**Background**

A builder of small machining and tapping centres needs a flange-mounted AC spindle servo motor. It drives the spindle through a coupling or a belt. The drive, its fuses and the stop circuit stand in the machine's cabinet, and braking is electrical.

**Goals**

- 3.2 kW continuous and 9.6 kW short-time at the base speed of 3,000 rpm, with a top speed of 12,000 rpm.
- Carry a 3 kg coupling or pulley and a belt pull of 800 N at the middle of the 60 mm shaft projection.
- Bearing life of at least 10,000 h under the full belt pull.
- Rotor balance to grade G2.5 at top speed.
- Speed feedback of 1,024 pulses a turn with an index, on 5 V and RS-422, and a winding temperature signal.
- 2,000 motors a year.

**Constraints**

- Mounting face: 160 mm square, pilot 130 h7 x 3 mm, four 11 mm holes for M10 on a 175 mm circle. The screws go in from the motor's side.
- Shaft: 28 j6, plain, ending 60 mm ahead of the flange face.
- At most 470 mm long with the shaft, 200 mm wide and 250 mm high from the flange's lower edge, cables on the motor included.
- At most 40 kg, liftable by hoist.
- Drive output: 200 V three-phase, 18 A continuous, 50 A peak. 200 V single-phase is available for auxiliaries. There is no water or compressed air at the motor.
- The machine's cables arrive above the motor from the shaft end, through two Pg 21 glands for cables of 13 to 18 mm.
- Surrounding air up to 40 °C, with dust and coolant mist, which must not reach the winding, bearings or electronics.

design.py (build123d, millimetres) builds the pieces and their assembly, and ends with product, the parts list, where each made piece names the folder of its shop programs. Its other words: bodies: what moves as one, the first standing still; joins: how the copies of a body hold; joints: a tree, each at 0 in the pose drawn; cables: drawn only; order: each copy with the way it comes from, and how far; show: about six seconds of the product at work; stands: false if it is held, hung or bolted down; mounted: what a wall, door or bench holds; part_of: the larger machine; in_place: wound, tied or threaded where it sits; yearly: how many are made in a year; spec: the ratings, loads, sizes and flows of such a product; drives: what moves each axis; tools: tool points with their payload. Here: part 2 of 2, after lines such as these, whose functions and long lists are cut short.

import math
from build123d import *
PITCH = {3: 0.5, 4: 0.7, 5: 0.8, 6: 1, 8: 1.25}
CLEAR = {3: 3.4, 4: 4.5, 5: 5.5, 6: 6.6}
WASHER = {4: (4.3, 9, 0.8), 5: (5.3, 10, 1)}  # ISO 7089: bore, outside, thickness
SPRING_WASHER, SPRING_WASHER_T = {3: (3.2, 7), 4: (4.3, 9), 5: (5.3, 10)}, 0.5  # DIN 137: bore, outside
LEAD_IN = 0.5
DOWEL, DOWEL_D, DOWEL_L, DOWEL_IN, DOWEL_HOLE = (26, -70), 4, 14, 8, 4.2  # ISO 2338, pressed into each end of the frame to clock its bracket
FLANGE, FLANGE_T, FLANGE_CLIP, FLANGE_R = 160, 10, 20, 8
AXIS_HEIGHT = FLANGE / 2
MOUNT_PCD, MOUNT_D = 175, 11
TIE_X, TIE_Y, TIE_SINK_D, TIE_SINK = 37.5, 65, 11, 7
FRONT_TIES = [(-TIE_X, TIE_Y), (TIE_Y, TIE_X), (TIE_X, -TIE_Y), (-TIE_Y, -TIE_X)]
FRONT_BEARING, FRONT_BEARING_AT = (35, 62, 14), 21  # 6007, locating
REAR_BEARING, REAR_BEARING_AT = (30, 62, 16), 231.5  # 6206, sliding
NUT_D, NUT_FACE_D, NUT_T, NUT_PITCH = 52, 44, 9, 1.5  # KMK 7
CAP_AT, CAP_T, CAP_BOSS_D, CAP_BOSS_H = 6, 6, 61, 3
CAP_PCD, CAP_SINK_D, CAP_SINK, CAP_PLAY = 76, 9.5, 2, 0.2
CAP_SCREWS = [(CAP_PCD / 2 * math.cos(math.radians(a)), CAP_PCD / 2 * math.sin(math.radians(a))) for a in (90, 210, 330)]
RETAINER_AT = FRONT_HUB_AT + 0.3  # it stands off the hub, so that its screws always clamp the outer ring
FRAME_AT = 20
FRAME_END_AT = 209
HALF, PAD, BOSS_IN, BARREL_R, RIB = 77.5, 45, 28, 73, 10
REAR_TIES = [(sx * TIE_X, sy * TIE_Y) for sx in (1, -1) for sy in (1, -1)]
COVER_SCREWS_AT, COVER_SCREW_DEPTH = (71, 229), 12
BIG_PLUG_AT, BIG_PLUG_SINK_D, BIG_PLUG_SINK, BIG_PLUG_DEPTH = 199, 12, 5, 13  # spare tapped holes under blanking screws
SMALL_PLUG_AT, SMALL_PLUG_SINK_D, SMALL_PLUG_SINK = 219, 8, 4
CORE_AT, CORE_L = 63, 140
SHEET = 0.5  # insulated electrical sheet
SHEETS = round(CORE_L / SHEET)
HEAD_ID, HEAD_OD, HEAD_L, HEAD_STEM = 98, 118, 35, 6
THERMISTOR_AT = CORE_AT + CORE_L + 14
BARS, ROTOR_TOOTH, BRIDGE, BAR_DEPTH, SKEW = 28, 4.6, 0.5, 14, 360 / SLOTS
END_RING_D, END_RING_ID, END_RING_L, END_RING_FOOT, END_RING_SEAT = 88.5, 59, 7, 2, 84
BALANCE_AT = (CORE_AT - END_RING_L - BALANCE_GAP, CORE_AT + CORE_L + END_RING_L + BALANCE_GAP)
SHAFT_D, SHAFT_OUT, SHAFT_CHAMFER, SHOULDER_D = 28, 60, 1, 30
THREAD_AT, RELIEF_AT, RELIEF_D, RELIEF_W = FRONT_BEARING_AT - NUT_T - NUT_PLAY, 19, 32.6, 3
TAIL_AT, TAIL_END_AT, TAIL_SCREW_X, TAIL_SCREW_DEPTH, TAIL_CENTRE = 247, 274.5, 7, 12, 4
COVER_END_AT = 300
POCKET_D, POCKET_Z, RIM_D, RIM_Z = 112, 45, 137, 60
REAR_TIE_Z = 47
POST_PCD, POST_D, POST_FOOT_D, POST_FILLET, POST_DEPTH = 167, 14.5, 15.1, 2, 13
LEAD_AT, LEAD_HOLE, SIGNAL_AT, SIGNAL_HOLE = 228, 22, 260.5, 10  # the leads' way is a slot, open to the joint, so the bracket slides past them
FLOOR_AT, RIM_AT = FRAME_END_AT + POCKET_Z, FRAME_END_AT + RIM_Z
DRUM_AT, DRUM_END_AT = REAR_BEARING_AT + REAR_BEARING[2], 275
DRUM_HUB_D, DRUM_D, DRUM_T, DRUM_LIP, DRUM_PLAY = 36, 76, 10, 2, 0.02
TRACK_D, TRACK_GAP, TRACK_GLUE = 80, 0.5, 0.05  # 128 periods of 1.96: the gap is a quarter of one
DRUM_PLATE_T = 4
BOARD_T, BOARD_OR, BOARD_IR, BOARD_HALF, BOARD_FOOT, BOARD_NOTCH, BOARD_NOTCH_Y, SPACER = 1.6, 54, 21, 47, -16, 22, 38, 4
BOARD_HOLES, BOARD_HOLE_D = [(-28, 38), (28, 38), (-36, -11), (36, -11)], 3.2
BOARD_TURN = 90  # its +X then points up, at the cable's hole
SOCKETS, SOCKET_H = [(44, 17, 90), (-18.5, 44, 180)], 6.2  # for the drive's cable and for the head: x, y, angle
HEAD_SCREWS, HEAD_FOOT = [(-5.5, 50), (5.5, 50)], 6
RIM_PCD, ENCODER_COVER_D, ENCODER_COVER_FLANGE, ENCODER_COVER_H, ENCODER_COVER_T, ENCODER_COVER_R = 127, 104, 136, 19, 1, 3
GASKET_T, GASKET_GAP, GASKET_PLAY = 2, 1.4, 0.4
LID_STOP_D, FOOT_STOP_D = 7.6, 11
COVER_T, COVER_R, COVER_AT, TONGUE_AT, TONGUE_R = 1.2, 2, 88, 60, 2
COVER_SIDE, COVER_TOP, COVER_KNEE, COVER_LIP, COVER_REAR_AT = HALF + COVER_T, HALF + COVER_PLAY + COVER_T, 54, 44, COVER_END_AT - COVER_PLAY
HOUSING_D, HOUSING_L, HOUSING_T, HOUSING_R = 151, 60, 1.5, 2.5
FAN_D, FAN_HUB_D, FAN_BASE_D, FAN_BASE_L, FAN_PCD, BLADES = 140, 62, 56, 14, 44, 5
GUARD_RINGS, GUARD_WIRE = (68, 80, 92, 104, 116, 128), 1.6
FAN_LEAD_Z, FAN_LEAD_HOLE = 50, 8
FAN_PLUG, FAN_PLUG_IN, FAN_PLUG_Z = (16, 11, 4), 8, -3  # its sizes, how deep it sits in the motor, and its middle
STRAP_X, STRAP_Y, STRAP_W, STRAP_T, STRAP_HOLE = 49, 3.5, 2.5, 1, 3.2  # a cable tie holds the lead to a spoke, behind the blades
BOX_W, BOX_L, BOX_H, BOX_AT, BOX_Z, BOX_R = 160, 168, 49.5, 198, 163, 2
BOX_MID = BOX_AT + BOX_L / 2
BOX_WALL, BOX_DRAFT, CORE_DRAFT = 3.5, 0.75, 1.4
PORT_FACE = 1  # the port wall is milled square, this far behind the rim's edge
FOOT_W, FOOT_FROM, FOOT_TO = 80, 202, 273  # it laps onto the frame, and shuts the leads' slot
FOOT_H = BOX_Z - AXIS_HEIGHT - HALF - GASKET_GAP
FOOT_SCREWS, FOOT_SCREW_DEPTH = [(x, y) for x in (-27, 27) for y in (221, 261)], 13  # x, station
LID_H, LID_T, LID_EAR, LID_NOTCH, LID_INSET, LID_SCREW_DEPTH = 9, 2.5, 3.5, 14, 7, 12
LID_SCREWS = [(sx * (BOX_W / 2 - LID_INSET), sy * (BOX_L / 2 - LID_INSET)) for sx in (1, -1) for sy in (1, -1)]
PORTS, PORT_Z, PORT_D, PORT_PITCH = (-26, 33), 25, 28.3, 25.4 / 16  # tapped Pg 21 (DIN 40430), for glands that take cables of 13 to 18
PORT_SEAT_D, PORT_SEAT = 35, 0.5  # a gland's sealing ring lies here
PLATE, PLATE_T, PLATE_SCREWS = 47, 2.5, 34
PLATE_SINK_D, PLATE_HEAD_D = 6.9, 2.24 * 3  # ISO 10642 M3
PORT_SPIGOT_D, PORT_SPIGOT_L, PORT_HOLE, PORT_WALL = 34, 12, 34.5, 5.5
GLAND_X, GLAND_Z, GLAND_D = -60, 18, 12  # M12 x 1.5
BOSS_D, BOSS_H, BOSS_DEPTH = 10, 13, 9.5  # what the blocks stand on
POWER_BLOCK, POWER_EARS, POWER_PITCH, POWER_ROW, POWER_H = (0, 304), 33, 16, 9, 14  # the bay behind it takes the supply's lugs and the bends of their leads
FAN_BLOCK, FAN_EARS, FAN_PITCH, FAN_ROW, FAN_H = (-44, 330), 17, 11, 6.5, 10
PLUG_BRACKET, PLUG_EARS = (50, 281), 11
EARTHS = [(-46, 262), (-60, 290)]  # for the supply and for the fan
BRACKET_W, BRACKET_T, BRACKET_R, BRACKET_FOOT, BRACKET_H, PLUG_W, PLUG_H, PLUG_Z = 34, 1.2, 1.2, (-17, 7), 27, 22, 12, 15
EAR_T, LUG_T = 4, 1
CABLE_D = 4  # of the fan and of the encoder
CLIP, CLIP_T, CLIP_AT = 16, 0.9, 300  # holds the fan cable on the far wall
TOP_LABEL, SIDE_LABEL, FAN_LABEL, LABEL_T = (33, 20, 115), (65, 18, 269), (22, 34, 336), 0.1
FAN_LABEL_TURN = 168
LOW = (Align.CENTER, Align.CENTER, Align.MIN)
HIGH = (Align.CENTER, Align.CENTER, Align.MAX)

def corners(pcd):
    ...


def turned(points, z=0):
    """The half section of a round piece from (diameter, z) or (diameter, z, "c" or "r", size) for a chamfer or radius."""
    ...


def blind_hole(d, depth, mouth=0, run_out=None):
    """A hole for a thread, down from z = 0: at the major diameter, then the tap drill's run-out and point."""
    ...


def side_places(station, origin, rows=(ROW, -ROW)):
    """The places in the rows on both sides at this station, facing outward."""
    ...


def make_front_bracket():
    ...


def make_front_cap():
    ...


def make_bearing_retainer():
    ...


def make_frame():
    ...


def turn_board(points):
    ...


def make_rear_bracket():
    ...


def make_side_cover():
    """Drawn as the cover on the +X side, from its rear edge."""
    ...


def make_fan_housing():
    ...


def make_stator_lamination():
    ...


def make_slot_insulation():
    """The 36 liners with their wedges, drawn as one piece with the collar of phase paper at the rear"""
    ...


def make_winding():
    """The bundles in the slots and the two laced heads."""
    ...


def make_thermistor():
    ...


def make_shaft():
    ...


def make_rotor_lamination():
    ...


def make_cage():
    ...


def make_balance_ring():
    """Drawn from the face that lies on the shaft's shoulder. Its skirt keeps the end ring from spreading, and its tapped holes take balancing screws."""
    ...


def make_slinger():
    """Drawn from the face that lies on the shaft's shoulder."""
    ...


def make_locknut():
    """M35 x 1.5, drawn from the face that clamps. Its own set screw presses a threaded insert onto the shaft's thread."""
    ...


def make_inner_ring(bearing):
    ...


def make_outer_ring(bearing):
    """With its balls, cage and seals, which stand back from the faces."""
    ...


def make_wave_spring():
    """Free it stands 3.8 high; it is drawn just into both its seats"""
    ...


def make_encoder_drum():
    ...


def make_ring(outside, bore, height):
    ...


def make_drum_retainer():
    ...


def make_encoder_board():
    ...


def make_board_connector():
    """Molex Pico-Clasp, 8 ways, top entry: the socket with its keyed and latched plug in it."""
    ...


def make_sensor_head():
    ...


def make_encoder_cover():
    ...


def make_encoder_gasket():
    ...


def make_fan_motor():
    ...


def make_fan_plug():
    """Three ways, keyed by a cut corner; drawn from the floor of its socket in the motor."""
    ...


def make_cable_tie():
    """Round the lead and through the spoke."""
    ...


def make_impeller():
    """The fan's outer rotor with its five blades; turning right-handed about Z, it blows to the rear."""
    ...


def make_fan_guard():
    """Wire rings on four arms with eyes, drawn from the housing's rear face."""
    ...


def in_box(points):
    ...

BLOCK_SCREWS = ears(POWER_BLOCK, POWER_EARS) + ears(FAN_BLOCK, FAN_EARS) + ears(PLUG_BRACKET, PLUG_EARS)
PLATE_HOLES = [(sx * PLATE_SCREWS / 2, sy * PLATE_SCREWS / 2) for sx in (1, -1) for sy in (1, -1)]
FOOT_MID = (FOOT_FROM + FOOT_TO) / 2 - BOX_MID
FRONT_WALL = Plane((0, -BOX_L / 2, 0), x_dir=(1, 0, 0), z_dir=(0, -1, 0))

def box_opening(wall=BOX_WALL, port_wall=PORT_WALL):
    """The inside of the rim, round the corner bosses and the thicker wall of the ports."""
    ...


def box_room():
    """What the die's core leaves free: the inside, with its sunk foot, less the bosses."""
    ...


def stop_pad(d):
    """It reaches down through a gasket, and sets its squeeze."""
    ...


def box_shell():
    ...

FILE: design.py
def make_terminal_box():
    with BuildPart() as box:
        add(box_shell())
        add(box_room(), mode=Mode.SUBTRACT)
        split(bisect_by=FRONT_WALL.offset(-PORT_FACE), keep=Keep.BOTTOM)
        with Locations(*LID_SCREWS):
            Hole(5 / 2)
        with Locations(*[(*p, BOSS_H) for p in in_box(BLOCK_SCREWS + EARTHS)]):
            add(blind_hole(4, BOSS_DEPTH), mode=Mode.SUBTRACT)
        with Locations(*in_box(FOOT_SCREWS)):
            Hole(CLEAR[5] / 2)
        for at, d in ((LEAD_AT, LEAD_HOLE), (SIGNAL_AT, SIGNAL_HOLE)):
            with Locations((0, at - BOX_MID)):
                Hole(d / 2)
        with Locations(FRONT_WALL):
            with Locations(*[(x, PORT_Z) for x in PORTS]):
                Hole(PORT_HOLE / 2, 2 * PORT_WALL)
                with Locations(*PLATE_HOLES):
                    Hole(3 / 2, 2 * PORT_WALL)
            with Locations((GLAND_X, GLAND_Z)):
                Hole(GLAND_D / 2, 2 * PORT_WALL)
    return box.part


def lid_room():
    with BuildPart() as room:
        with BuildSketch() as opening:
            Rectangle(BOX_W - 2 * BOX_WALL, BOX_L - 2 * BOX_WALL)
            with GridLocations(BOX_W, BOX_L, 2, 2):
                RectangleRounded(2 * (LID_NOTCH + 3), 2 * (LID_NOTCH + 3), 9, mode=Mode.SUBTRACT)
            fillet([v for v in opening.vertices() if abs(v.X) > BOX_W / 2 - BOX_WALL - 0.01 or abs(v.Y) > BOX_L / 2 - BOX_WALL - 0.01], 2)
        extrude(amount=LID_H - LID_T, taper=4)
        fillet(room.edges().group_by(Axis.Z)[-1], 1)
    return room.part


def lid_shell():
    with BuildPart() as shell:
        with BuildSketch():
            RectangleRounded(BOX_W, BOX_L, BOX_R)
        extrude(amount=LID_H, taper=3)
        fillet(shell.edges().group_by(Axis.Z)[-1], 1)
        with BuildSketch(Plane.XY.offset(LID_EAR)), GridLocations(BOX_W, BOX_L, 2, 2):
            RectangleRounded(2 * LID_NOTCH, 2 * LID_NOTCH, 6)
        extrude(amount=LID_H, taper=-4, mode=Mode.SUBTRACT)
    return shell.part


def make_lid():
    with BuildPart() as lid:
        add(lid_shell())
        add(lid_room(), mode=Mode.SUBTRACT)
        with Locations(*LID_SCREWS):
            add(stop_pad(LID_STOP_D))
            Hole(CLEAR[5] / 2)
    return lid.part


def make_lid_gasket():
    with BuildPart() as gasket:
        with BuildSketch():
            RectangleRounded(BOX_W, BOX_L, BOX_R)
            add(box_opening(), mode=Mode.SUBTRACT)
            with Locations(*LID_SCREWS):
                Circle((LID_STOP_D + GASKET_PLAY) / 2, mode=Mode.SUBTRACT)
        extrude(amount=GASKET_T)
    return gasket.part


def make_foot_gasket():
    with BuildPart() as gasket:
        with BuildSketch():
            with Locations((0, FOOT_MID)):
                RectangleRounded(FOOT_W - 1, FOOT_TO - FOOT_FROM - 1, 5)
            with Locations(*in_box(FOOT_SCREWS)):
                Circle((FOOT_STOP_D + GASKET_PLAY) / 2, mode=Mode.SUBTRACT)
            for at, d in ((LEAD_AT, LEAD_HOLE), (SIGNAL_AT, SIGNAL_HOLE)):
                with Locations((0, at - BOX_MID)):
                    Circle(d / 2, mode=Mode.SUBTRACT)
        extrude(amount=GASKET_T)
    return gasket.part


def port_bore():
    seat = PLATE_T - PORT_SEAT
    return turned([(0, PLATE_T), (PORT_SEAT_D, PLATE_T), (PORT_SEAT_D, seat), (PORT_D + 2 * LEAD_IN, seat), (PORT_D, seat - LEAD_IN), (PORT_D, -PORT_SPIGOT_L), (0, -PORT_SPIGOT_L)])


def make_port_plate():
    """Drawn from the face that lies on the box."""
    with BuildPart() as plate:
        with BuildSketch():
            RectangleRounded(PLATE, PLATE, 1)
        extrude(amount=PLATE_T, taper=3)
        Cone(PORT_SPIGOT_D / 2 - 0.5, PORT_SPIGOT_D / 2, PORT_SPIGOT_L, align=HIGH)
        revolve(port_bore(), Axis.Z, mode=Mode.SUBTRACT)
        with Locations(*[(*p, PLATE_T) for p in PLATE_HOLES]):
            CounterSinkHole(CLEAR[3] / 2, PLATE_SINK_D / 2, counter_sink_angle=90)
    return plate.part


def make_plug_bracket():
    back, front = BRACKET_FOOT
    with BuildPart() as bracket:
        with BuildSketch(Plane.YZ) as section:
            Polygon((back, 0), (front, 0), (front, BRACKET_T), (back + BRACKET_T, BRACKET_T), (back + BRACKET_T, BRACKET_H), (back, BRACKET_H), align=None)
            fillet(section.vertices().sort_by_distance((back + BRACKET_T, BRACKET_T, 0))[0], BRACKET_R)
            fillet(section.vertices().sort_by_distance((back, 0, 0))[0], BRACKET_R + BRACKET_T)
        extrude(amount=BRACKET_W / 2, both=True)
        with GridLocations(2 * PLUG_EARS, 0, 2, 1):
            Hole(CLEAR[4] / 2)
        with Locations((0, back, PLUG_Z)):
            Box(PLUG_W + 0.2, 4 * BRACKET_T, PLUG_H + 0.2, mode=Mode.SUBTRACT)
    return bracket.part


def make_signal_plug():
    """A keyed 12-way housing that snaps into its bracket, drawn from the bracket's outer face; its mouth looks along -Y."""
    with BuildPart() as plug:
        Box(PLUG_W, 22, PLUG_H)
        with Locations((0, -1, 0)):
            Box(PLUG_W + 3, 2, PLUG_H + 3)
        with BuildSketch():
            for s in (1, -1):
                Polygon(*[(s * PLUG_W / 2, BRACKET_T + 0.1), (s * (PLUG_W / 2 + 0.6), BRACKET_T + 0.1), (s * PLUG_W / 2, 7)][::s], align=None)
        extrude(amount=2, both=True)
        with Locations(Plane.XZ.offset(11)):
            with GridLocations(5, 3.6, 4, 3):
                Hole(1.3, 8)
            with Locations((-5, PLUG_H / 2)):
                Box(2, 2, 16, mode=Mode.SUBTRACT)
    return plug.part


def terminals(ways, pitch, row):
    return [((k - (ways - 1) / 2) * pitch, s * row) for s in (-1, 1) for k in range(ways)]


def make_terminal_block(ways, pitch, row, height, ear, screw):
    length, width = ways * pitch + 2, 4 * row
    with BuildPart() as block:
        Box(length, width, height, align=LOW)
        with BuildSketch():
            RectangleRounded(2 * ear + 9, 12, 2)
        extrude(amount=EAR_T)
        with GridLocations(pitch, 0, ways + 1, 1):
            Box(2, width, height + 8, align=LOW)
        with GridLocations(2 * ear, 0, 2, 1):
            Hole(CLEAR[4] / 2)
        with Locations(*[(*p, height) for p in terminals(ways, pitch, row)]):
            Hole(screw / 2, height - 1)
    return block.part


def make_lug(screw, wire):
    """A crimped ring terminal; its barrel looks along -Y."""
    eye = screw + 0.5 * screw + 2
    with BuildPart() as lug:
        Cylinder(eye / 2, LUG_T, align=LOW)
        Box(wire, 2 * screw + 4, LUG_T, align=(Align.CENTER, Align.MAX, Align.MIN))
        with Locations(Pos(0, -2 * screw - 4, wire / 2 + 0.6) * Rot(90, 0, 0)):
            Cylinder(wire / 2 + 0.5, 8)
        Hole(screw / 2 + 0.15)
    return lug.part


def make_gland():
    with BuildPart() as gland:
        with BuildSketch():
            RegularPolygon(8, 6, major_radius=False)
        extrude(amount=3.5)
        with BuildSketch(Plane.XY.offset(4.5)):
            RegularPolygon(7.5, 6, major_radius=False, rotation=20)
        extrude(amount=6)
        revolve(turned([(0, -7), (GLAND_D, -7, "c", 0.8), (GLAND_D, 0), (13.5, 0), (13.5, 12.5, "r", 1.5), (0, 12.5)]), Axis.Z)
        Hole(CABLE_D / 2)
    return gland.part


def make_bush(hole, bore, length):
    """A rubber bush that is pushed into its hole, up to its collar."""
    with BuildPart() as bush:
        revolve(turned([(bore, 2), (hole + 4, 2, "r", 0.8), (hole + 4, 0), (hole + 0.3, 0), (hole + 0.3, -length, "c", 0.6), (bore, -length)]), Axis.Z)
    return bush.part


def make_grommet():
    """Its bore is small for the cable, and grips it."""
    with BuildPart() as grommet:
        hole, t, bore = FAN_LEAD_HOLE, HOUSING_T, CABLE_D - 0.3
        revolve(turned([(bore, 1.5), (hole + 3, 1.5, "r", 0.7), (hole + 3, 0), (hole, 0), (hole, -t - 0.2), (hole + 2, -t - 0.2), (hole - 1, -t - 2), (bore, -t - 2)]), Axis.Z)
    return grommet.part


def make_cable_clip():
    """Drawn from its adhesive face; the cable runs along Y."""
    with BuildPart() as clip:
        with BuildSketch(Plane.XZ), Locations((0, CLIP_T + CABLE_D / 2)):
            Circle(CABLE_D / 2 + 0.8)
            Rectangle(CABLE_D + 2, CLIP_T + CABLE_D / 2, align=(Align.CENTER, Align.MAX))
            Circle(CABLE_D / 2, mode=Mode.SUBTRACT)
            Rectangle(0.75 * CABLE_D, CABLE_D, align=(Align.CENTER, Align.MIN), mode=Mode.SUBTRACT)
        extrude(amount=CLIP / 4, both=True)
        Box(CLIP, CLIP, CLIP_T / 2, align=LOW)
    return clip.part


def make_label(across, along):
    with BuildPart() as label:
        Box(across, along, LABEL_T, align=LOW)
    return label.part


def make_fan_label():
    across, along, _ = FAN_LABEL
    with BuildPart() as label:
        with BuildSketch(Plane.XZ), Locations((HOUSING_D / 2 + LABEL_T / 2, 0)):
            Rectangle(LABEL_T, along)
        revolve(axis=Axis.Z, revolution_arc=math.degrees(2 * across / HOUSING_D))
    return label.part


# ======== Standard screws

def make_screw(standard, d, length):
    tip = min(0.12 * d, 0.6)
    shank = [(0, -length), (d - 2 * tip, -length), (d, tip - length)]
    with BuildPart() as screw:
        if standard == "ISO4762":
            head = {3: 5.5, 4: 7, 5: 8.5, 6: 10}[d]
            revolve(turned([*shank, (d, 0), (head, 0), (head, d, "c", 0.1 * d), (0, d)]), Axis.Z)
            top, key = d, {3: 2.5, 4: 3, 5: 4, 6: 5}[d]
        elif standard == "ISO7380":
            top, key = 3.3, 4
            revolve(turned([*shank, (d, 0), (10.5, 0), (10.5, 0.5), (9.5, 1.3), (7.6, 2.4), (4.8, top), (0, top)]), Axis.Z)
        elif standard == "ISO10642":
            top, key = 0, 2
            revolve(turned([*shank, (d, -0.62 * d), (2.24 * d, 0), (0, 0)]), Axis.Z)
        else:
            head, top, key = *{3: (5.6, 2.4), 4: (8, 3.1), 5: (9.5, 3.7)}[d], 0
            revolve(turned([*shank, (d, 0), (head, 0), (head, top, "r", 0.55 * top), (0, top)]), Axis.Z)
        with BuildSketch(Plane.XY.offset(top)):
            if key:
                RegularPolygon(key / 2, 6, major_radius=False)
            else:
                Rectangle(d, 0.22 * d)
                Rectangle(0.22 * d, d)
        extrude(amount=-(0.55 if standard == "ISO4762" else 0.38) * d, mode=Mode.SUBTRACT)
    return screw.part


def make_washer(d):
    bore, outside, t = WASHER[d]
    return make_ring(outside, bore, t)


def make_spring_washer(d):
    bore, outside = SPRING_WASHER[d]
    return make_ring(outside, bore, SPRING_WASHER_T)


def make_dowel():
    with BuildPart() as dowel:
        Cylinder(DOWEL_D / 2, DOWEL_L, align=LOW)
        chamfer(dowel.edges().filter_by(GeomType.CIRCLE), 0.1 * DOWEL_D)
    return dowel.part


# ======== Places

AXIS = Location(Plane((0, 0, AXIS_HEIGHT), x_dir=(-1, 0, 0), z_dir=(0, 1, 0)))
FLIP = Rot(180, 0, 0)
BOX = Pos(0, BOX_MID, BOX_Z)
PORT_WALL_AT = BOX * FRONT_WALL.offset(-PORT_FACE).location
LID_Z = BOX_H + GASKET_GAP
FOOT_FLOOR = BOX_WALL - FOOT_H
SQUEEZE = (GASKET_T - GASKET_GAP) / 2
FAN_AT = COVER_END_AT + HOUSING_L - HOUSING_T
BOARD_AT = FLOOR_AT + SPACER
CLIP_X = (BOX_H - GLAND_Z) * math.tan(math.radians(BOX_DRAFT)) - BOX_W / 2


def at(station, p=(0, 0)):
    return AXIS * Pos(*p, station)


def on_box(p, z):
    return Pos(*p, BOX_Z + z)


def on_block(centre, p, z):
    return on_box((centre[0] + p[0], centre[1] + p[1]), BOSS_H + z)


if __name__ == "__main__":
    stator_sheet, rotor_sheet = make_stator_lamination(), make_rotor_lamination()
    side_cover, balance_ring, port_plate = make_side_cover(), make_balance_ring(), make_port_plate()
    washer4, washer5 = make_washer(4), make_washer(5)
    power_terminals, fan_terminals = terminals(3, POWER_PITCH, POWER_ROW), terminals(2, FAN_PITCH, FAN_ROW)
    phase_seats = [on_block(POWER_BLOCK, p, POWER_H + LUG_T * (p[1] < 0)) for p in power_terminals]
    fan_seats = [on_block(FAN_BLOCK, p, FAN_H + LUG_T * (p[1] < 0)) for p in fan_terminals]
    earth_seats = [on_box(p, BOSS_H + t) for p, t in zip(EARTHS, (WASHER[4][2], LUG_T))]
    sprung = Pos(0, 0, SPRING_WASHER_T)
    cover_places = [AXIS * p for station in COVER_SCREWS_AT for p in side_places(station, 0)]

    def copies(part, places):
        return [place * part for place in places]

    assembly = Compound(children=[
        at(0) * make_front_bracket(),  # Front bracket-1
        at(CAP_AT) * make_front_cap(),  # Front cap-1
        at(RETAINER_AT) * make_bearing_retainer(),  # Bearing retainer-1
        at(FRAME_AT) * make_frame(),  # Frame-1
        at(FRAME_END_AT) * make_rear_bracket(),  # Rear bracket-1
        *copies(side_cover, [at(COVER_REAR_AT) * Rot(0, 0, a) for a in (0, 180)]),  # Side cover
        at(COVER_END_AT) * make_fan_housing(),  # Fan housing-1
        *copies(stator_sheet, [at(CORE_AT + k * SHEET) for k in range(SHEETS)]),  # Stator lamination
        at(CORE_AT) * make_slot_insulation(),  # Slot insulation-1
        at(CORE_AT) * make_winding(),  # Winding-1
        at(THERMISTOR_AT, (0, HEAD_OD / 2)) * make_thermistor(),  # Thermistor-1
        at(0) * make_shaft(),  # Shaft-1
        *copies(rotor_sheet, [at(CORE_AT + k * SHEET) * Rot(0, 0, SKEW * (k + 0.5) / SHEETS) for k in range(SHEETS)]),  # Rotor lamination
        at(CORE_AT) * make_cage(),  # Cage-1
        *copies(balance_ring, [at(BALANCE_AT[0]) * FLIP, at(BALANCE_AT[1])]),  # Balance ring
        at(THREAD_AT) * make_slinger(),  # Slinger-1
        at(FRONT_BEARING_AT) * make_locknut(),  # Locknut-1
        at(FRONT_BEARING_AT) * make_inner_ring(FRONT_BEARING),  # Front bearing inner ring-1
        at(FRONT_BEARING_AT) * make_outer_ring(FRONT_BEARING),  # Front bearing outer ring-1
        at(REAR_BEARING_AT) * make_inner_ring(REAR_BEARING),  # Rear bearing inner ring-1
        at(REAR_BEARING_AT) * make_outer_ring(REAR_BEARING),  # Rear bearing outer ring-1
        at(DRUM_AT) * make_wave_spring(),  # Wave spring-1
        at(DRUM_AT) * make_encoder_drum(),  # Encoder drum-1
        at(DRUM_END_AT - DRUM_T + DRUM_LIP) * make_ring(TRACK_D, DRUM_D + TRACK_GLUE, DRUM_T - DRUM_LIP),  # Magnetic ring-1
        at(DRUM_END_AT) * make_drum_retainer(),  # Drum retainer-1
        at(BOARD_AT) * Rot(0, 0, BOARD_TURN) * make_encoder_board(),  # Encoder board-1
        *copies(make_board_connector(), [at(BOARD_AT + BOARD_T) * Rot(0, 0, BOARD_TURN) * Pos(x, y) * Rot(0, 0, a) for x, y, a in SOCKETS]),  # Board connector
        at(FLOOR_AT) * Rot(0, 0, BOARD_TURN) * make_sensor_head(),  # Sensor head-1
        *copies(make_ring(6, BOARD_HOLE_D, SPACER), [at(FLOOR_AT, p) for p in turn_board(BOARD_HOLES)]),  # Board spacer
        at(RIM_AT - GASKET_GAP - SQUEEZE) * make_encoder_gasket(),  # Encoder gasket-1
        at(RIM_AT) * make_encoder_cover(),  # Encoder cover-1
        at(FAN_AT) * make_fan_motor(),  # Fan motor-1
        at(FAN_AT) * make_impeller(),  # Fan impeller-1
        at(FAN_AT + HOUSING_T) * make_fan_guard(),  # Fan guard-1
        at(COVER_END_AT + FAN_LEAD_Z, (HOUSING_D / 2, 0)) * Rot(0, 90, 0) * make_grommet(),  # Fan grommet-1
        at(FAN_AT + FAN_PLUG_Z, (FAN_BASE_D / 2 - FAN_PLUG_IN, 0)) * make_fan_plug(),  # Fan plug-1
        at(FAN_AT, (STRAP_X, 0)) * make_cable_tie(),  # Cable tie-1
        BOX * Pos(0, 0, -FOOT_H - GASKET_GAP - SQUEEZE) * make_foot_gasket(),  # Foot gasket-1
        BOX * make_terminal_box(),  # Terminal box-1
        BOX * Pos(0, 0, LID_Z - GASKET_T) * make_lid_gasket(),  # Lid gasket-1
        BOX * Pos(0, 0, LID_Z) * make_lid(),  # Lid-1
        *copies(port_plate, [PORT_WALL_AT * Pos(x, PORT_Z) for x in PORTS]),  # Port plate
        PORT_WALL_AT * Pos(GLAND_X, GLAND_Z) * make_gland(),  # Gland-1
        on_box((CLIP_X, CLIP_AT), GLAND_Z) * Rot(0, -90 - BOX_DRAFT, 0) * make_cable_clip(),  # Cable clip-1
        on_box((0, LEAD_AT), FOOT_FLOOR) * make_bush(LEAD_HOLE, 18, 17),  # Lead bush-1
        on_box((0, SIGNAL_AT), FOOT_FLOOR) * make_bush(SIGNAL_HOLE, CABLE_D, 10),  # Signal bush-1
        on_box(POWER_BLOCK, BOSS_H) * make_terminal_block(3, POWER_PITCH, POWER_ROW, POWER_H, POWER_EARS, 5),  # Power terminal block-1
        on_box(FAN_BLOCK, BOSS_H) * make_terminal_block(2, FAN_PITCH, FAN_ROW, FAN_H, FAN_EARS, 3),  # Fan terminal block-1
        on_box(PLUG_BRACKET, BOSS_H) * make_plug_bracket(),  # Plug bracket-1
        on_block(PLUG_BRACKET, (0, BRACKET_FOOT[0]), PLUG_Z) * make_signal_plug(),  # Signal plug-1
        *copies(make_lug(5, 5), [on_block(POWER_BLOCK, p, POWER_H) for p in power_terminals[:3]]),  # Phase lug
        *copies(make_lug(3, 2), [on_block(FAN_BLOCK, p, FAN_H) for p in fan_terminals[:2]]),  # Fan lug
        Pos(0, TOP_LABEL[2], AXIS_HEIGHT + HALF) * make_label(*TOP_LABEL[:2]),  # Top label-1
        Pos(COVER_SIDE, SIDE_LABEL[2], AXIS_HEIGHT) * Rot(0, 90, 0) * make_label(*SIDE_LABEL[:2]),  # Side label-1
        at(FAN_LABEL[2]) * Rot(0, 0, FAN_LABEL_TURN) * make_fan_label(),  # Fan label-1
        *copies(make_screw("ISO4762", 6, 25), [at(TIE_SINK, p) * FLIP for p in FRONT_TIES]),  # Front tie screw
        *copies(make_screw("ISO4762", 6, 60), [at(FRAME_END_AT + REAR_TIE_Z, p) for p in REAR_TIES]),  # Rear tie screw
        *copies(make_dowel(), [at(FRAME_AT + DOWEL_IN - DOWEL_L, DOWEL), at(FRAME_END_AT - DOWEL_IN, DOWEL)]),  # Dowel
        *copies(make_screw("ISO4762", 5, 35), [at(CAP_AT + CAP_SINK, p) * FLIP for p in CAP_SCREWS]),  # Cap screw
        *copies(make_screw("ISO4762", 4, 12), [at(DRUM_END_AT + DRUM_PLATE_T, (x, 0)) for x in (TAIL_SCREW_X, -TAIL_SCREW_X)]),  # Drum screw
        *copies(make_screw("ISO7045", 3, 10), [at(BOARD_AT + BOARD_T, p) for p in turn_board(BOARD_HOLES)]),  # Board screw
        *copies(make_screw("ISO4762", 3, 10), [at(FLOOR_AT + HEAD_FOOT, p) for p in turn_board(HEAD_SCREWS)]),  # Head screw
        *copies(make_screw("ISO4762", 4, 8), [at(RIM_AT + ENCODER_COVER_T, p) for p in corners(RIM_PCD)]),  # Encoder cover screw
        *copies(washer4, [p * Pos(0, 0, COVER_T) for p in cover_places]),  # Cover washer
        *copies(make_screw("ISO7045", 4, 10), [p * Pos(0, 0, COVER_T + WASHER[4][2]) for p in cover_places]),  # Cover screw
        *copies(make_screw("ISO7380", 6, 6), [AXIS * p * Pos(0, 0, -BIG_PLUG_SINK) for p in side_places(BIG_PLUG_AT, 0)]),  # Large blanking screw
        *copies(make_screw("ISO4762", 4, 6), [AXIS * p * Pos(0, 0, -SMALL_PLUG_SINK) for p in side_places(SMALL_PLUG_AT, 0)]),  # Small blanking screw
        *copies(make_screw("ISO4762", 5, 12), [at(COVER_END_AT + HOUSING_T, p) for p in corners(POST_PCD)]),  # Housing screw
        *copies(make_screw("ISO7045", 4, 10), [at(FAN_AT + HOUSING_T + GUARD_WIRE, p) for p in corners(FAN_PCD)]),  # Fan screw
        *copies(make_screw("ISO4762", 5, 14), [on_box(p, FOOT_FLOOR) for p in FOOT_SCREWS]),  # Foot screw
        *copies(make_screw("ISO10642", 3, 8), [PORT_WALL_AT * Pos(x + p[0], PORT_Z + p[1], PLATE_T - (PLATE_SINK_D - PLATE_HEAD_D) / 2) for x in PORTS for p in PLATE_HOLES]),  # Port screw
        *copies(make_screw("ISO7045", 4, 12), [on_box(p, BOSS_H + EAR_T) for p in BLOCK_SCREWS[:4]]),  # Block screw
        *copies(make_screw("ISO7045", 4, 8), [on_box(p, BOSS_H + BRACKET_T) for p in BLOCK_SCREWS[4:]]),  # Bracket screw
        *copies(make_spring_washer(5), phase_seats),  # Phase spring washer
        *copies(make_screw("ISO7045", 5, 10), [p * sprung for p in phase_seats]),  # Phase screw
        *copies(make_spring_washer(3), fan_seats),  # Fan spring washer
        *copies(make_screw("ISO7045", 3, 6), [p * sprung for p in fan_seats]),  # Fan terminal screw
        on_box(EARTHS[0], BOSS_H) * washer4,  # Earth washer-1
        on_box(EARTHS[1], BOSS_H) * make_lug(4, 2),  # Earth lug-1
        *copies(make_spring_washer(4), earth_seats),  # Earth spring washer
        *copies(make_screw("ISO7045", 4, 8), [p * sprung for p in earth_seats]),  # Earth screw
        *copies(washer5, [BOX * Pos(*p, LID_Z + LID_EAR) for p in LID_SCREWS]),  # Lid washer
        *copies(make_screw("ISO7045", 5, 16), [BOX * Pos(*p, LID_Z + LID_EAR + WASHER[5][2]) for p in LID_SCREWS]),  # Lid screw
    ])


# ======== Product

def names(piece, count):
    return [f"{piece}-{k + 1}" for k in range(count)]


def made(folder, material, finish, **more):
    return {"folder": folder, "material": material, "finish": finish, **more}


def bought(name, material, finish, grams, **more):
    return {"bought": name, "material": material, "finish": finish, "grams": grams, **more}


def standard(name, finish="zinc steel"):
    return {"bought": name, "finish": finish}


def tapped(d, points, z, depth, pitch=None):
    return [{"male": False, "d": d, "pitch": pitch or PITCH[d], "from": [*p, z], "to": [*p, z - depth]} for p in points]


def put(*copies, way, travel, **more):
    return {"put": list(copies), "from": way, "travel": travel, **more}


def run(*points):
    """A cable's way over the standing body: each point with the direction in which it is passed."""
    return [["stator", list(p), list(way)] for p, way in points]


def on_board(x, y, station):
    """Where a point of the encoder board lies in the product."""
    u, v = turn_board([(x, y)])[0]
    return -u, station, AXIS_HEIGHT + v


FORE, AFT, UP, DOWN, RIGHT, LEFT = [0, -1, 0], [0, 1, 0], [0, 0, 1], [0, 0, -1], [1, 0, 0], [-1, 0, 0]
BLACK = "#1c1c1a paint"
STATOR_SHEETS, ROTOR_SHEETS = names("Stator lamination", SHEETS), names("Rotor lamination", SHEETS)
FRONT_BEARING_NAME = "deep-groove ball bearing 6007-2RZ C3 P5, 35 x 62 x 14, high-speed grease"
REAR_BEARING_NAME = "deep-groove ball bearing 6206-2RZ C3 P5, 30 x 62 x 16, high-speed grease"
FAN_NAME = "external-rotor fan motor with 140 mm axial impeller, 200 V AC 30 W, impedance protected"
SHELF = BOX_Z + BOSS_H


def side_steps(piece, count):
    """Screws in the rows on both sides: each station has two on the far side, then two on the near side."""
    copies = names(piece, count)
    return [put(*[c for k, c in enumerate(copies) if k % 4 // 2 == side], way=way, travel=20) for side, way in enumerate((LEFT, RIGHT))]


def phase_lead(k, colour):
    x, (u, v) = POWER_BLOCK[0] + (k - 1) * POWER_PITCH, [(-5.3, -1), (0, 4), (5.3, -1)][k]
    z, lug, bend = SHELF + POWER_H + 3.1, POWER_BLOCK[1] - POWER_ROW - 18, 17
    return {"d": 5, "finish": colour, "through": run(((u, LEAD_AT + v, AXIS_HEIGHT + HEAD_OD / 2), UP), ((u, LEAD_AT + v, z - bend), UP), ((u, LEAD_AT + v + bend, z), AFT), ((x, lug, z), AFT))}


def fan_core(k, colour):
    """Two cores go to the fan's block and the third to its earth screw."""
    shift = [(0.6, -0.6, 0), (0, 0.6, -0.6), (-0.6, 0, 0.6)][k]
    x, y = terminals(2, FAN_PITCH, FAN_ROW)[k]
    lug = (FAN_BLOCK[0] + x, FAN_BLOCK[1] + y - 14, SHELF + FAN_H + 1.6) if k < 2 else (EARTHS[1][0], EARTHS[1][1] - 16, SHELF + 1.6)
    return {"d": 1.4, "finish": colour, "through": run(*[([u + v for u, v in zip(p, shift)], way) for p, way in FAN_WAY], (lug, AFT))}


PLUG_X, PLUG_BACK, PLUG_LEVEL = PLUG_BRACKET[0], PLUG_BRACKET[1] + BRACKET_FOOT[0] + 11, SHELF + PLUG_Z
FAN_LEAD_AT, GLAND_LEVEL, OUTSIDE, BEND = COVER_END_AT + FAN_LEAD_Z, BOX_Z + GLAND_Z, CLIP_X - CLIP_T - CABLE_D / 2, 3 * CABLE_D
SOCKET_AT = BOARD_AT + BOARD_T + SOCKET_H
FAN_WAY = [  # from the plug along a spoke, out of the housing, along the far side of the box and in at the gland
    ((FAN_PLUG_IN - FAN_PLUG[0] - FAN_BASE_D / 2, FAN_AT + FAN_PLUG_Z, AXIS_HEIGHT), LEFT), ((-STRAP_X, FAN_AT - CABLE_D / 2, AXIS_HEIGHT), LEFT),
    ((5.5 - HOUSING_D / 2, FAN_LEAD_AT, AXIS_HEIGHT), LEFT), ((-HOUSING_D / 2 - 1.5, FAN_LEAD_AT, AXIS_HEIGHT), LEFT), ((-HOUSING_D / 2 - 1.5 - BEND, FAN_LEAD_AT, AXIS_HEIGHT + BEND), UP),
    ((OUTSIDE, FAN_LEAD_AT - 4, BOX_Z - 5), UP), ((OUTSIDE, FAN_LEAD_AT - 30, GLAND_LEVEL), FORE), ((OUTSIDE, BOX_AT - 11, GLAND_LEVEL), FORE),
    (((OUTSIDE + GLAND_X) / 2, BOX_AT - 11 - BEND, GLAND_LEVEL), RIGHT), ((GLAND_X, BOX_AT - 11, GLAND_LEVEL), AFT), ((GLAND_X, BOX_AT + 22, GLAND_LEVEL), AFT)]

product = {
    "name": "Spindle servo motor, 160 mm frame, 3.2 kW (9.6 kW peak), 12,000 rpm",
    "yearly": 2000,
    "part_of": "machining centre",
    "stands": False,
    "mounted": ["Front bracket-1"],
    "pieces": {
        "Front bracket": made("front_bracket", "cast iron", "cast iron"),
        "Front cap": made("front_cap", "steel C45", BLACK),
        "Bearing retainer": made("bearing_retainer", "steel C45", "blackened steel"),
        "Frame": made("frame", "aluminium 6063-T6", BLACK),
        "Rear bracket": made("rear_bracket", "cast iron", BLACK),
        "Side cover": made("side_cover", "steel DC01", BLACK),
        "Fan housing": made("fan_housing", "steel DC01", BLACK),
        "Stator lamination": made("stator_lamination", "electrical steel M400-50A", "steel"),  # bought annealed and insulated
        "Rotor lamination": made("rotor_lamination", "electrical steel M400-50A", "steel"),
        "Cage": made("cage", "aluminium A380", "aluminium"),
        "Shaft": made("shaft", "alloy steel 42CrMo4", "polished steel",
                      threads=[{"male": True, "d": FRONT_BEARING[0], "pitch": NUT_PITCH, "from": [0, 0, THREAD_AT], "to": [0, 0, RELIEF_AT]}]),
        "Balance ring": made("balance_ring", "alloy steel 42CrMo4", "blackened steel"),
        "Slinger": made("slinger", "steel C45", "blackened steel"),
        "Encoder drum": made("encoder_drum", "aluminium 6061-T6", "aluminium"),
        "Drum retainer": made("drum_retainer", "structural steel S355", "zinc steel"),
        "Encoder board": made("encoder_board", "FR4", "green plastic"),
        "Encoder gasket": made("encoder_gasket", "foam", "black rubber"),  # closed-cell nitrile sponge
        "Encoder cover": made("encoder_cover", "steel DC01", "zinc steel"),
        "Foot gasket": made("foot_gasket", "foam", "black rubber"),  # closed-cell nitrile sponge
        "Terminal box": made("terminal_box", "aluminium A380", BLACK),
        "Lid gasket": made("lid_gasket", "foam", "black rubber"),  # closed-cell nitrile sponge
        "Lid": made("lid", "aluminium A380", BLACK),
        "Port plate": made("port_plate", "aluminium A380", "aluminium", threads=tapped(PORT_D, [(0, 0)], PLATE_T - PORT_SEAT, PLATE_T - PORT_SEAT + PORT_SPIGOT_L, PORT_PITCH)),
        "Plug bracket": made("plug_bracket", "steel DC01", "zinc steel"),
        "Winding": bought("enamelled copper wire 0.8 mm class F, wound as a three-phase four-pole motor winding, 200 V 3.2 kW", "copper", "copper", 1800),  # only the wire is bought: the maker winds it
        "Slot insulation": bought("aramid slot liners 0.25 mm and wedges 0.8 mm, class F, 36 each", "aramid paper", "#e6dcc0 plastic", 45),
        "Thermistor": bought("NTC thermistor 10k, winding temperature sensor", "epoxy", "white plastic", 1),
        "Locknut": bought("bearing locknut with locking screw and insert, KMK 7, M35 x 1.5", "steel", "blackened steel", 74, threads=tapped(FRONT_BEARING[0], [(0, 0)], 0, NUT_T, NUT_PITCH)),
        "Front bearing inner ring": bought(FRONT_BEARING_NAME, "bearing steel", "polished steel", 50),
        "Front bearing outer ring": bought(FRONT_BEARING_NAME, "bearing steel", "polished steel", 110),
        "Rear bearing inner ring": bought(REAR_BEARING_NAME, "bearing steel", "polished steel", 65),
        "Rear bearing outer ring": bought(REAR_BEARING_NAME, "bearing steel", "polished steel", 135),
        "Wave spring": bought("wave spring washer 61 x 53 x 0.7, free height 3.8, 250 N at 2.5 mm", "spring steel", "blackened steel", 4, flexible=True),
        "Magnetic ring": bought("magnetic encoder ring 80 x 76 x 8, 128 periods and index", "bonded ferrite on a stainless band", "#4a3a30 plastic", 22),
        "Sensor head": bought("magnetoresistive encoder sensor head with two locating pegs and a plug lead, 5 V, sine, cosine and index, 125 C", "zinc", "zinc", 16),

        "Board connector": bought("Molex Pico-Clasp connector, 8 ways, top-entry socket and keyed plug, 105 C", "PA6", "#e8e4c8 plastic", 0.3),
        "Board spacer": bought("spacer 6 x 3.2 x 4", "brass", "brass", 0.7),
        "Fan motor": bought(FAN_NAME, "steel", "zinc", 520, threads=tapped(4, corners(FAN_PCD), 0, 9)),
        "Fan impeller": bought(FAN_NAME, "PA6-GF30", "black plastic", 260),
        "Fan guard": bought("wire fan guard 130 mm", "steel", "zinc steel", 24),
        "Fan grommet": bought("rubber grommet 8 x 3.7", "rubber NBR", "black rubber", 1),
        "Fan plug": bought("keyed plug, 3 ways, 250 V 3 A", "PA6", "black plastic", 1),
        "Cable tie": bought("heat-stabilised cable tie 2.5 x 100", "PA6", "black plastic", 0.2),
        "Cable clip": bought("self-adhesive cable clip 16 x 16 for 4 mm", "PA6", "black plastic", 0.3),
        "Lead bush": bought("rubber grommet bush 22 x 18", "rubber NBR", "black rubber", 3),
        "Signal bush": bought("slit rubber grommet bush 10 x 4", "rubber NBR", "black rubber", 1),
        "Gland": bought("short cable gland M12 x 1.5 for 3 to 5 mm", "brass", "nickel", 14, threads=[{"male": True, "d": GLAND_D, "pitch": 1.5, "from": [0, 0, 0], "to": [0, 0, -7]}]),
        "Power terminal block": bought("barrier terminal block, 3 ways, M5, 600 V 60 A", "bakelite", "black plastic", 110, threads=tapped(5, terminals(3, POWER_PITCH, POWER_ROW), POWER_H, POWER_H - 1)),
        "Fan terminal block": bought("barrier terminal block, 2 ways, M3, 250 V 10 A", "bakelite", "black plastic", 20, threads=tapped(3, terminals(2, FAN_PITCH, FAN_ROW), FAN_H, FAN_H - 1)),
        "Signal plug": bought("keyed panel connector, 12 ways, snap-in", "PA6", "#e8e4c8 plastic", 9),
        "Phase lug": bought("crimp ring terminal 5.5-5", "copper", "tin", 3),
        "Fan lug": bought("crimp ring terminal 1.25-3", "copper", "tin", 1),
        "Earth lug": bought("crimp ring terminal 1.25-4", "copper", "tin", 1),
        "Top label": bought("adhesive polyester label 33 x 20", "PET", "#aab4c4 plastic", 0.1),
        "Side label": bought("adhesive polyester label 65 x 18", "PET", "#d8d2d0 plastic", 0.2),
        "Fan label": bought("adhesive polyester label 34 x 22", "PET", "#d8d8d4 plastic", 0.1),
        "Front tie screw": standard("ISO4762 M6x25"),
        "Rear tie screw": standard("ISO4762 M6x60", "blackened steel"),
        "Dowel": standard("ISO2338 4x14", "steel"),
        "Cap screw": standard("ISO4762 M5x35"),
        "Drum screw": standard("ISO4762 M4x12"),
        "Board screw": standard("ISO7045 M3x10"),
        "Head screw": standard("ISO4762 M3x10", "blackened steel"),
        "Encoder cover screw": standard("ISO4762 M4x8"),
        "Cover washer": standard("ISO7089 M4", "blackened steel"),
        "Cover screw": standard("ISO7045 M4x10"),
        "Large blanking screw": standard("ISO7380 M6x6", "blackened steel"),
        "Small blanking screw": standard("ISO4762 M4x6", "blackened steel"),
        "Housing screw": standard("ISO4762 M5x12", "blackened steel"),
        "Fan screw": standard("ISO7045 M4x10"),
        "Foot screw": standard("ISO4762 M5x14"),
        "Port screw": standard("ISO10642 M3x8"),
        "Block screw": standard("ISO7045 M4x12"),
        "Bracket screw": standard("ISO7045 M4x8"),
        "Phase screw": standard("ISO7045 M5x10"),
        "Fan terminal screw": standard("ISO7045 M3x6"),
        "Phase spring washer": standard("DIN137 M5"),
        "Fan spring washer": standard("DIN137 M3"),
        "Earth spring washer": standard("DIN137 M4"),
        "Earth washer": standard("ISO7089 M4"),
        "Earth screw": standard("ISO7045 M4x8"),
        "Lid washer": standard("ISO7089 M5"),
        "Lid screw": standard("ISO7045 M5x16"),
    },
    "bodies": {
        "stator": ["Front bracket-1"],
        "rotor": ["Shaft-1", *ROTOR_SHEETS, "Cage-1", *names("Balance ring", 2), "Slinger-1", "Locknut-1", "Front bearing inner ring-1", "Rear bearing inner ring-1",
                  "Encoder drum-1", "Magnetic ring-1", "Drum retainer-1", *names("Drum screw", 2)],
        "impeller": ["Fan impeller-1"],
    },
    # The terminals' screws have spring washers, and all others are set in thread locker; the bracket joints and port plates are bedded in liquid sealant. Neither is drawn
    "joins": [
        *[[a, b, "weld"] for a, b in zip(STATOR_SHEETS, STATOR_SHEETS[1:])],  # four laser seams in the grooves on the core's back
        *[[sheet, "Frame-1", "press"] for sheet in STATOR_SHEETS],  # the frame is shrunk on
        ["Rear bracket-1", "Frame-1", "press"],  # the spigot only centres it; the tie screws draw it in and hold it
        *[[sheet, "Shaft-1", "press"] for sheet in ROTOR_SHEETS],
        *[["Cage-1", sheet, "overmould"] for sheet in ROTOR_SHEETS],  # die cast into the stack
        *[[ring, "Shaft-1", "press"] for ring in names("Balance ring", 2)],
        *[[dowel, "Frame-1", "press"] for dowel in names("Dowel", 2)],
        ["Slot insulation-1", STATOR_SHEETS[-1], "glue"],  # impregnating varnish, which bonds it to every sheet
        ["Winding-1", "Slot insulation-1", "glue"],
        ["Thermistor-1", "Winding-1", "glue"],  # laced into the head and varnished with it
        *[[piece, "Shaft-1", "press"] for piece in ("Slinger-1", "Front bearing inner ring-1", "Rear bearing inner ring-1")],
        ["Magnetic ring-1", "Encoder drum-1", "glue"],
        *[[socket, "Encoder board-1", "solder"] for socket in names("Board connector", 2)],  # only the socket is; its plug pulls out
        ["Fan grommet-1", "Fan housing-1", "snap"],
        ["Fan plug-1", "Fan motor-1", "press"],
        ["Cable tie-1", "Fan housing-1", "tie"],
        ["Lid gasket-1", "Lid-1", "glue"],  # the sponge has an adhesive back
        ["Signal plug-1", "Plug bracket-1", "snap"],
        ["Lead bush-1", "Terminal box-1", "press"],
        ["Signal bush-1", "Terminal box-1", "press"],
        ["Cable clip-1", "Terminal box-1", "glue"],
        ["Top label-1", "Frame-1", "glue"],
        ["Side label-1", "Side cover-2", "glue"],
        ["Fan label-1", "Fan housing-1", "glue"],
    ],
    "joints": [
        {"name": "spindle", "type": "hinge", "on": "stator", "moves": "rotor", "at": [0, FRONT_BEARING_AT + FRONT_BEARING[2] / 2, AXIS_HEIGHT], "axis": AFT},
        {"name": "fan", "type": "hinge", "on": "stator", "moves": "impeller", "at": [0, FAN_AT - 30, AXIS_HEIGHT], "axis": AFT},
    ],
    "drives": [  # 3.2 kW and 9.6 kW at the base speed of 3,000 rpm; the drive brakes electrically
        {"joint": "spindle", "by": ["Winding-1", "Cage-1"], "rated": 10.2, "peak": 30.6, "speed": 12000 * 6, "brake": False},
        {"joint": "fan", "by": ["Fan motor-1", "Fan impeller-1"], "rated": 0.04, "peak": 0.06, "speed": 3000 * 6, "brake": False},
    ],
    "tools": [{"on": "Shaft-1", "at": [0, -SHAFT_OUT / 2, AXIS_HEIGHT], "payload_kg": 3}],  # a coupling or pulley
    # Rails, all from the cabinet, which also holds their fuses and the stop circuit (it brakes, then cuts the drive's output):
    #   200 V three-phase from the spindle drive, 18 A, 50 A peak: power block U, V, W -> three 5.5 mm2 leads -> winding
    #   200 V single-phase, 0.2 A: fan block -> grey cable through the gland -> plug on the fan motor
    #   5 V from the drive, 0.15 A: signal plug -> shielded cable -> J1 of the encoder board, which divides each of the ring's 128 periods by 8;
    #     A and B (1,024 pulses a turn) and the gated index return on it as RS-422, and its shield has a pin of the signal plug
    #   sensor head: 5 V and its six bridge outputs on a flat lead that plugs into J2 of the board
    #   thermistor: a pair to the signal plug, read by the drive, which trips on overheating
    #   protective earth: one zinc-plated screw with a spring washer, on a bare boss of the box, for the supply, one for the fan cable's third core; the bare stop pads bond frame and lid to the box
    # The encoder cable, the thermistor's pair and the head's lead are each drawn as one strand
    "cables": [
        *[phase_lead(k, colour) for k, colour in enumerate(("black rubber", "white rubber", "#a8402c rubber"))],
        {"d": 2, "finish": "#b5654a rubber", "through": run(  # thermistor
            ((0, LEAD_AT - 6.5, AXIS_HEIGHT + HEAD_OD / 2 + 2.5), UP), ((0, LEAD_AT - 6.5, BOX_Z + 12), UP), ((14, LEAD_AT - 4, BOX_Z + 26), RIGHT), ((27, LEAD_AT + 10, BOX_Z + 32), AFT),
            ((28, PLUG_BACK + 4, PLUG_LEVEL + 4), AFT), ((36, PLUG_BACK + 12, PLUG_LEVEL + 4), RIGHT), ((PLUG_X - 6, PLUG_BACK + 4, PLUG_LEVEL + 3), FORE), ((PLUG_X - 6, PLUG_BACK, PLUG_LEVEL + 3), FORE))},
        {"d": CABLE_D, "finish": "black rubber", "through": run(  # encoder, shielded: gripped by its bush, then under the phase leads
            (on_board(POCKET_D / 2, 0, SIGNAL_AT), UP), ((0, SIGNAL_AT, BOX_Z + 3), UP), ((13, SIGNAL_AT + 3, BOX_Z + 16), [4, 1, 0]), ((29, PLUG_BACK + 7, BOX_Z + 21), [0, 5, 1]),
            ((43, PLUG_BACK + 21, PLUG_LEVEL - 2), RIGHT), ((PLUG_X + 7, PLUG_BACK + 7, PLUG_LEVEL - 2), FORE), ((PLUG_X + 7, PLUG_BACK, PLUG_LEVEL - 2), FORE))},
        {"d": 2, "finish": "white rubber", "through": run(  # its cores, from the sheath to J1
            (on_board(POCKET_D / 2, 0, SIGNAL_AT), DOWN), (on_board(48, 2, SOCKET_AT + 2), AFT), (on_board(46, 9.5, SOCKET_AT + 9.5), RIGHT),
            (on_board(*SOCKETS[0][:2], SOCKET_AT + 2), FORE), (on_board(*SOCKETS[0][:2], SOCKET_AT), FORE))},
        {"d": 0.6, "finish": "#b8742c plastic", "through": run(  # the sensor head's flat lead, to J2
            (on_board(1 - BOARD_NOTCH / 2, SOCKETS[1][1], SOCKET_AT + 7), DOWN), (on_board(*SOCKETS[1][:2], SOCKET_AT), FORE))},
        {"d": CABLE_D, "finish": "#8e9094 rubber", "through": run(*FAN_WAY)},  # the fan cable's sheath
        *[fan_core(k, colour) for k, colour in enumerate(("black rubber", "blue rubber", "green and yellow rubber"))],
    ],
    "order": [
        {"group": "stator pack", "steps": [
            {"put": STATOR_SHEETS[:1]},
            *[put(sheet, way=AFT, travel=5) for sheet in STATOR_SHEETS[1:]],
            put("Slot insulation-1", way=AFT, travel=CORE_L + 10),  # the liners go in singly, and the wedges after the winding
            {"put": ["Winding-1"], "in_place": "wound"},
            put("Thermistor-1", way=UP, travel=10)]},
        {"group": "rotor pack", "steps": [
            {"put": ROTOR_SHEETS[:1]},  # stacked on an arbor, whose helical key sets the skew
            *[put(sheet, way=AFT, travel=5) for sheet in ROTOR_SHEETS[1:]],
            put("Cage-1", way=AFT, travel=CORE_L + 2 * END_RING_L),
            put("Shaft-1", way=FORE, travel=240),  # the core is shrunk on, then ground on the shaft's centres
            put("Balance ring-1", way=FORE, travel=130),
            put("Balance ring-2", way=AFT, travel=80),  # the rotor is now balanced in these two planes, to G2.5
            put("Bearing retainer-1", way=FORE, travel=110),
            put("Front bearing inner ring-1", "Front bearing outer ring-1", way=FORE, travel=100),
            put("Locknut-1", way=FORE, travel=90),
            put("Slinger-1", way=FORE, travel=80),
            put("Rear bearing inner ring-1", "Rear bearing outer ring-1", way=AFT, travel=50),
            put("Front bracket-1", way=FORE, travel=100),
            put("Front cap-1", way=FORE, travel=80),
            put(*names("Cap screw", 3), way=FORE, travel=45)]},
        {"group": "fan", "steps": [{"put": ["Fan motor-1", "Fan impeller-1"]}, put("Fan plug-1", way=LEFT, travel=55)]},
        {"group": "fan unit", "steps": [
            {"put": ["Fan housing-1"]},
            put("Fan grommet-1", way=LEFT, travel=10),
            put("@fan", way=FORE, travel=65),
            {"put": ["Cable tie-1"], "in_place": "tied"},
            put("Fan guard-1", way=AFT, travel=15),
            put(*names("Fan screw", 4), way=AFT, travel=15)]},
        {"put": ["Frame-1"]},
        put("@stator pack", way=AFT, travel=190),
        put("Dowel-1", way=FORE, travel=15),
        put("Dowel-2", way=AFT, travel=15),
        put("@rotor pack", way=FORE, travel=270),
        put(*names("Front tie screw", 4), way=FORE, travel=35),
        {"group": "rear end", "steps": [{"put": ["Rear bracket-1"]}, put("Wave spring-1", way=FORE, travel=50)]},  # grease keeps the spring in its bore
        put("@rear end", way=AFT, travel=80),
        put(*names("Rear tie screw", 4), way=AFT, travel=110),
        put("Sensor head-1", way=AFT, travel=50),
        put(*names("Head screw", 2), way=AFT, travel=50),
        put(*names("Board spacer", 4), way=AFT, travel=50),
        {"group": "board", "steps": [{"put": ["Encoder board-1"]}, put(*names("Board connector", 2), way=AFT, travel=5)]},
        put("@board", way=AFT, travel=50),
        put(*names("Board screw", 4), way=AFT, travel=55),
        put("Foot gasket-1", way=UP, travel=10),
        put("Terminal box-1", way=UP, travel=15),
        put(*names("Foot screw", 4), way=UP, travel=70),
        {"group": "plug", "steps": [{"put": ["Plug bracket-1"]}, put("Signal plug-1", way=FORE, travel=20)]},
        put("@plug", way=UP, travel=45),  # its cable goes down, small plug first, to J1 in the pocket, which is still open
        put("Lead bush-1", "Signal bush-1", way=UP, travel=70),
        {"group": "drum", "steps": [{"put": ["Encoder drum-1"]}, put("Magnetic ring-1", way=AFT, travel=15)]},
        put("@drum", way=AFT, travel=60),
        put("Drum retainer-1", way=AFT, travel=30),
        put(*names("Drum screw", 2), way=AFT, travel=40),
        put("Encoder gasket-1", way=AFT, travel=40),
        put("Encoder cover-1", way=AFT, travel=40),
        put(*names("Encoder cover screw", 4), way=AFT, travel=45),
        *side_steps("Large blanking screw", 4),
        *side_steps("Small blanking screw", 4),
        put("Side cover-1", way=LEFT, travel=45),
        put("Side cover-2", way=RIGHT, travel=45),
        *side_steps("Cover washer", 8),
        *side_steps("Cover screw", 8),
        put("@fan unit", way=AFT, travel=20),
        put(*names("Housing screw", 4), way=AFT, travel=75),
        put(*names("Port plate", 2), "Gland-1", way=FORE, travel=20),
        put(*names("Port screw", 8), way=FORE, travel=15),
        put("Power terminal block-1", "Fan terminal block-1", "Earth washer-1", "Earth lug-1", way=UP, travel=45),
        put(*names("Block screw", 4), *names("Bracket screw", 2), way=UP, travel=50),
        put(*names("Phase lug", 3), *names("Fan lug", 2), way=UP, travel=35),
        put(*names("Phase spring washer", 6), *names("Fan spring washer", 4), *names("Earth spring washer", 2), way=UP, travel=40),
        put(*names("Phase screw", 6), *names("Fan terminal screw", 4), *names("Earth screw", 2), way=UP, travel=50),
        {"group": "lid", "steps": [{"put": ["Lid-1"]}, put("Lid gasket-1", way=DOWN, travel=10)]},
        put("@lid", way=UP, travel=15),
        put(*names("Lid washer", 4), way=UP, travel=10),
        put(*names("Lid screw", 4), way=UP, travel=25),
        put("Cable clip-1", way=LEFT, travel=10),
        put("Top label-1", way=UP, travel=10),
        put("Side label-1", "Fan label-1", way=RIGHT, travel=10),
    ],
    "show": [{"move": {"fan": 720}, "seconds": 1, "steady": True},
             {"move": {"spindle": 1440, "fan": 2520}, "seconds": 2.5, "steady": True},
             {"move": {"spindle": 90, "fan": 4320}, "seconds": 2.5}],
    "spec": {
        "grams": 36000,
        "size": [FLANGE, None, 223],
        "volts": 200, "watts": 3200,  # at the shaft; about 450 W of losses leave through core, frame and fins
        "mates": [["Front bracket-1", f"PCD {MOUNT_PCD}"]],
        "loads": [{"joint": "spindle", "newton_metres": 30.6}, {"on": "Shaft-1", "newtons": 800, "way": DOWN, "at": [0, -SHAFT_OUT / 2, AXIS_HEIGHT]}],
    },
}
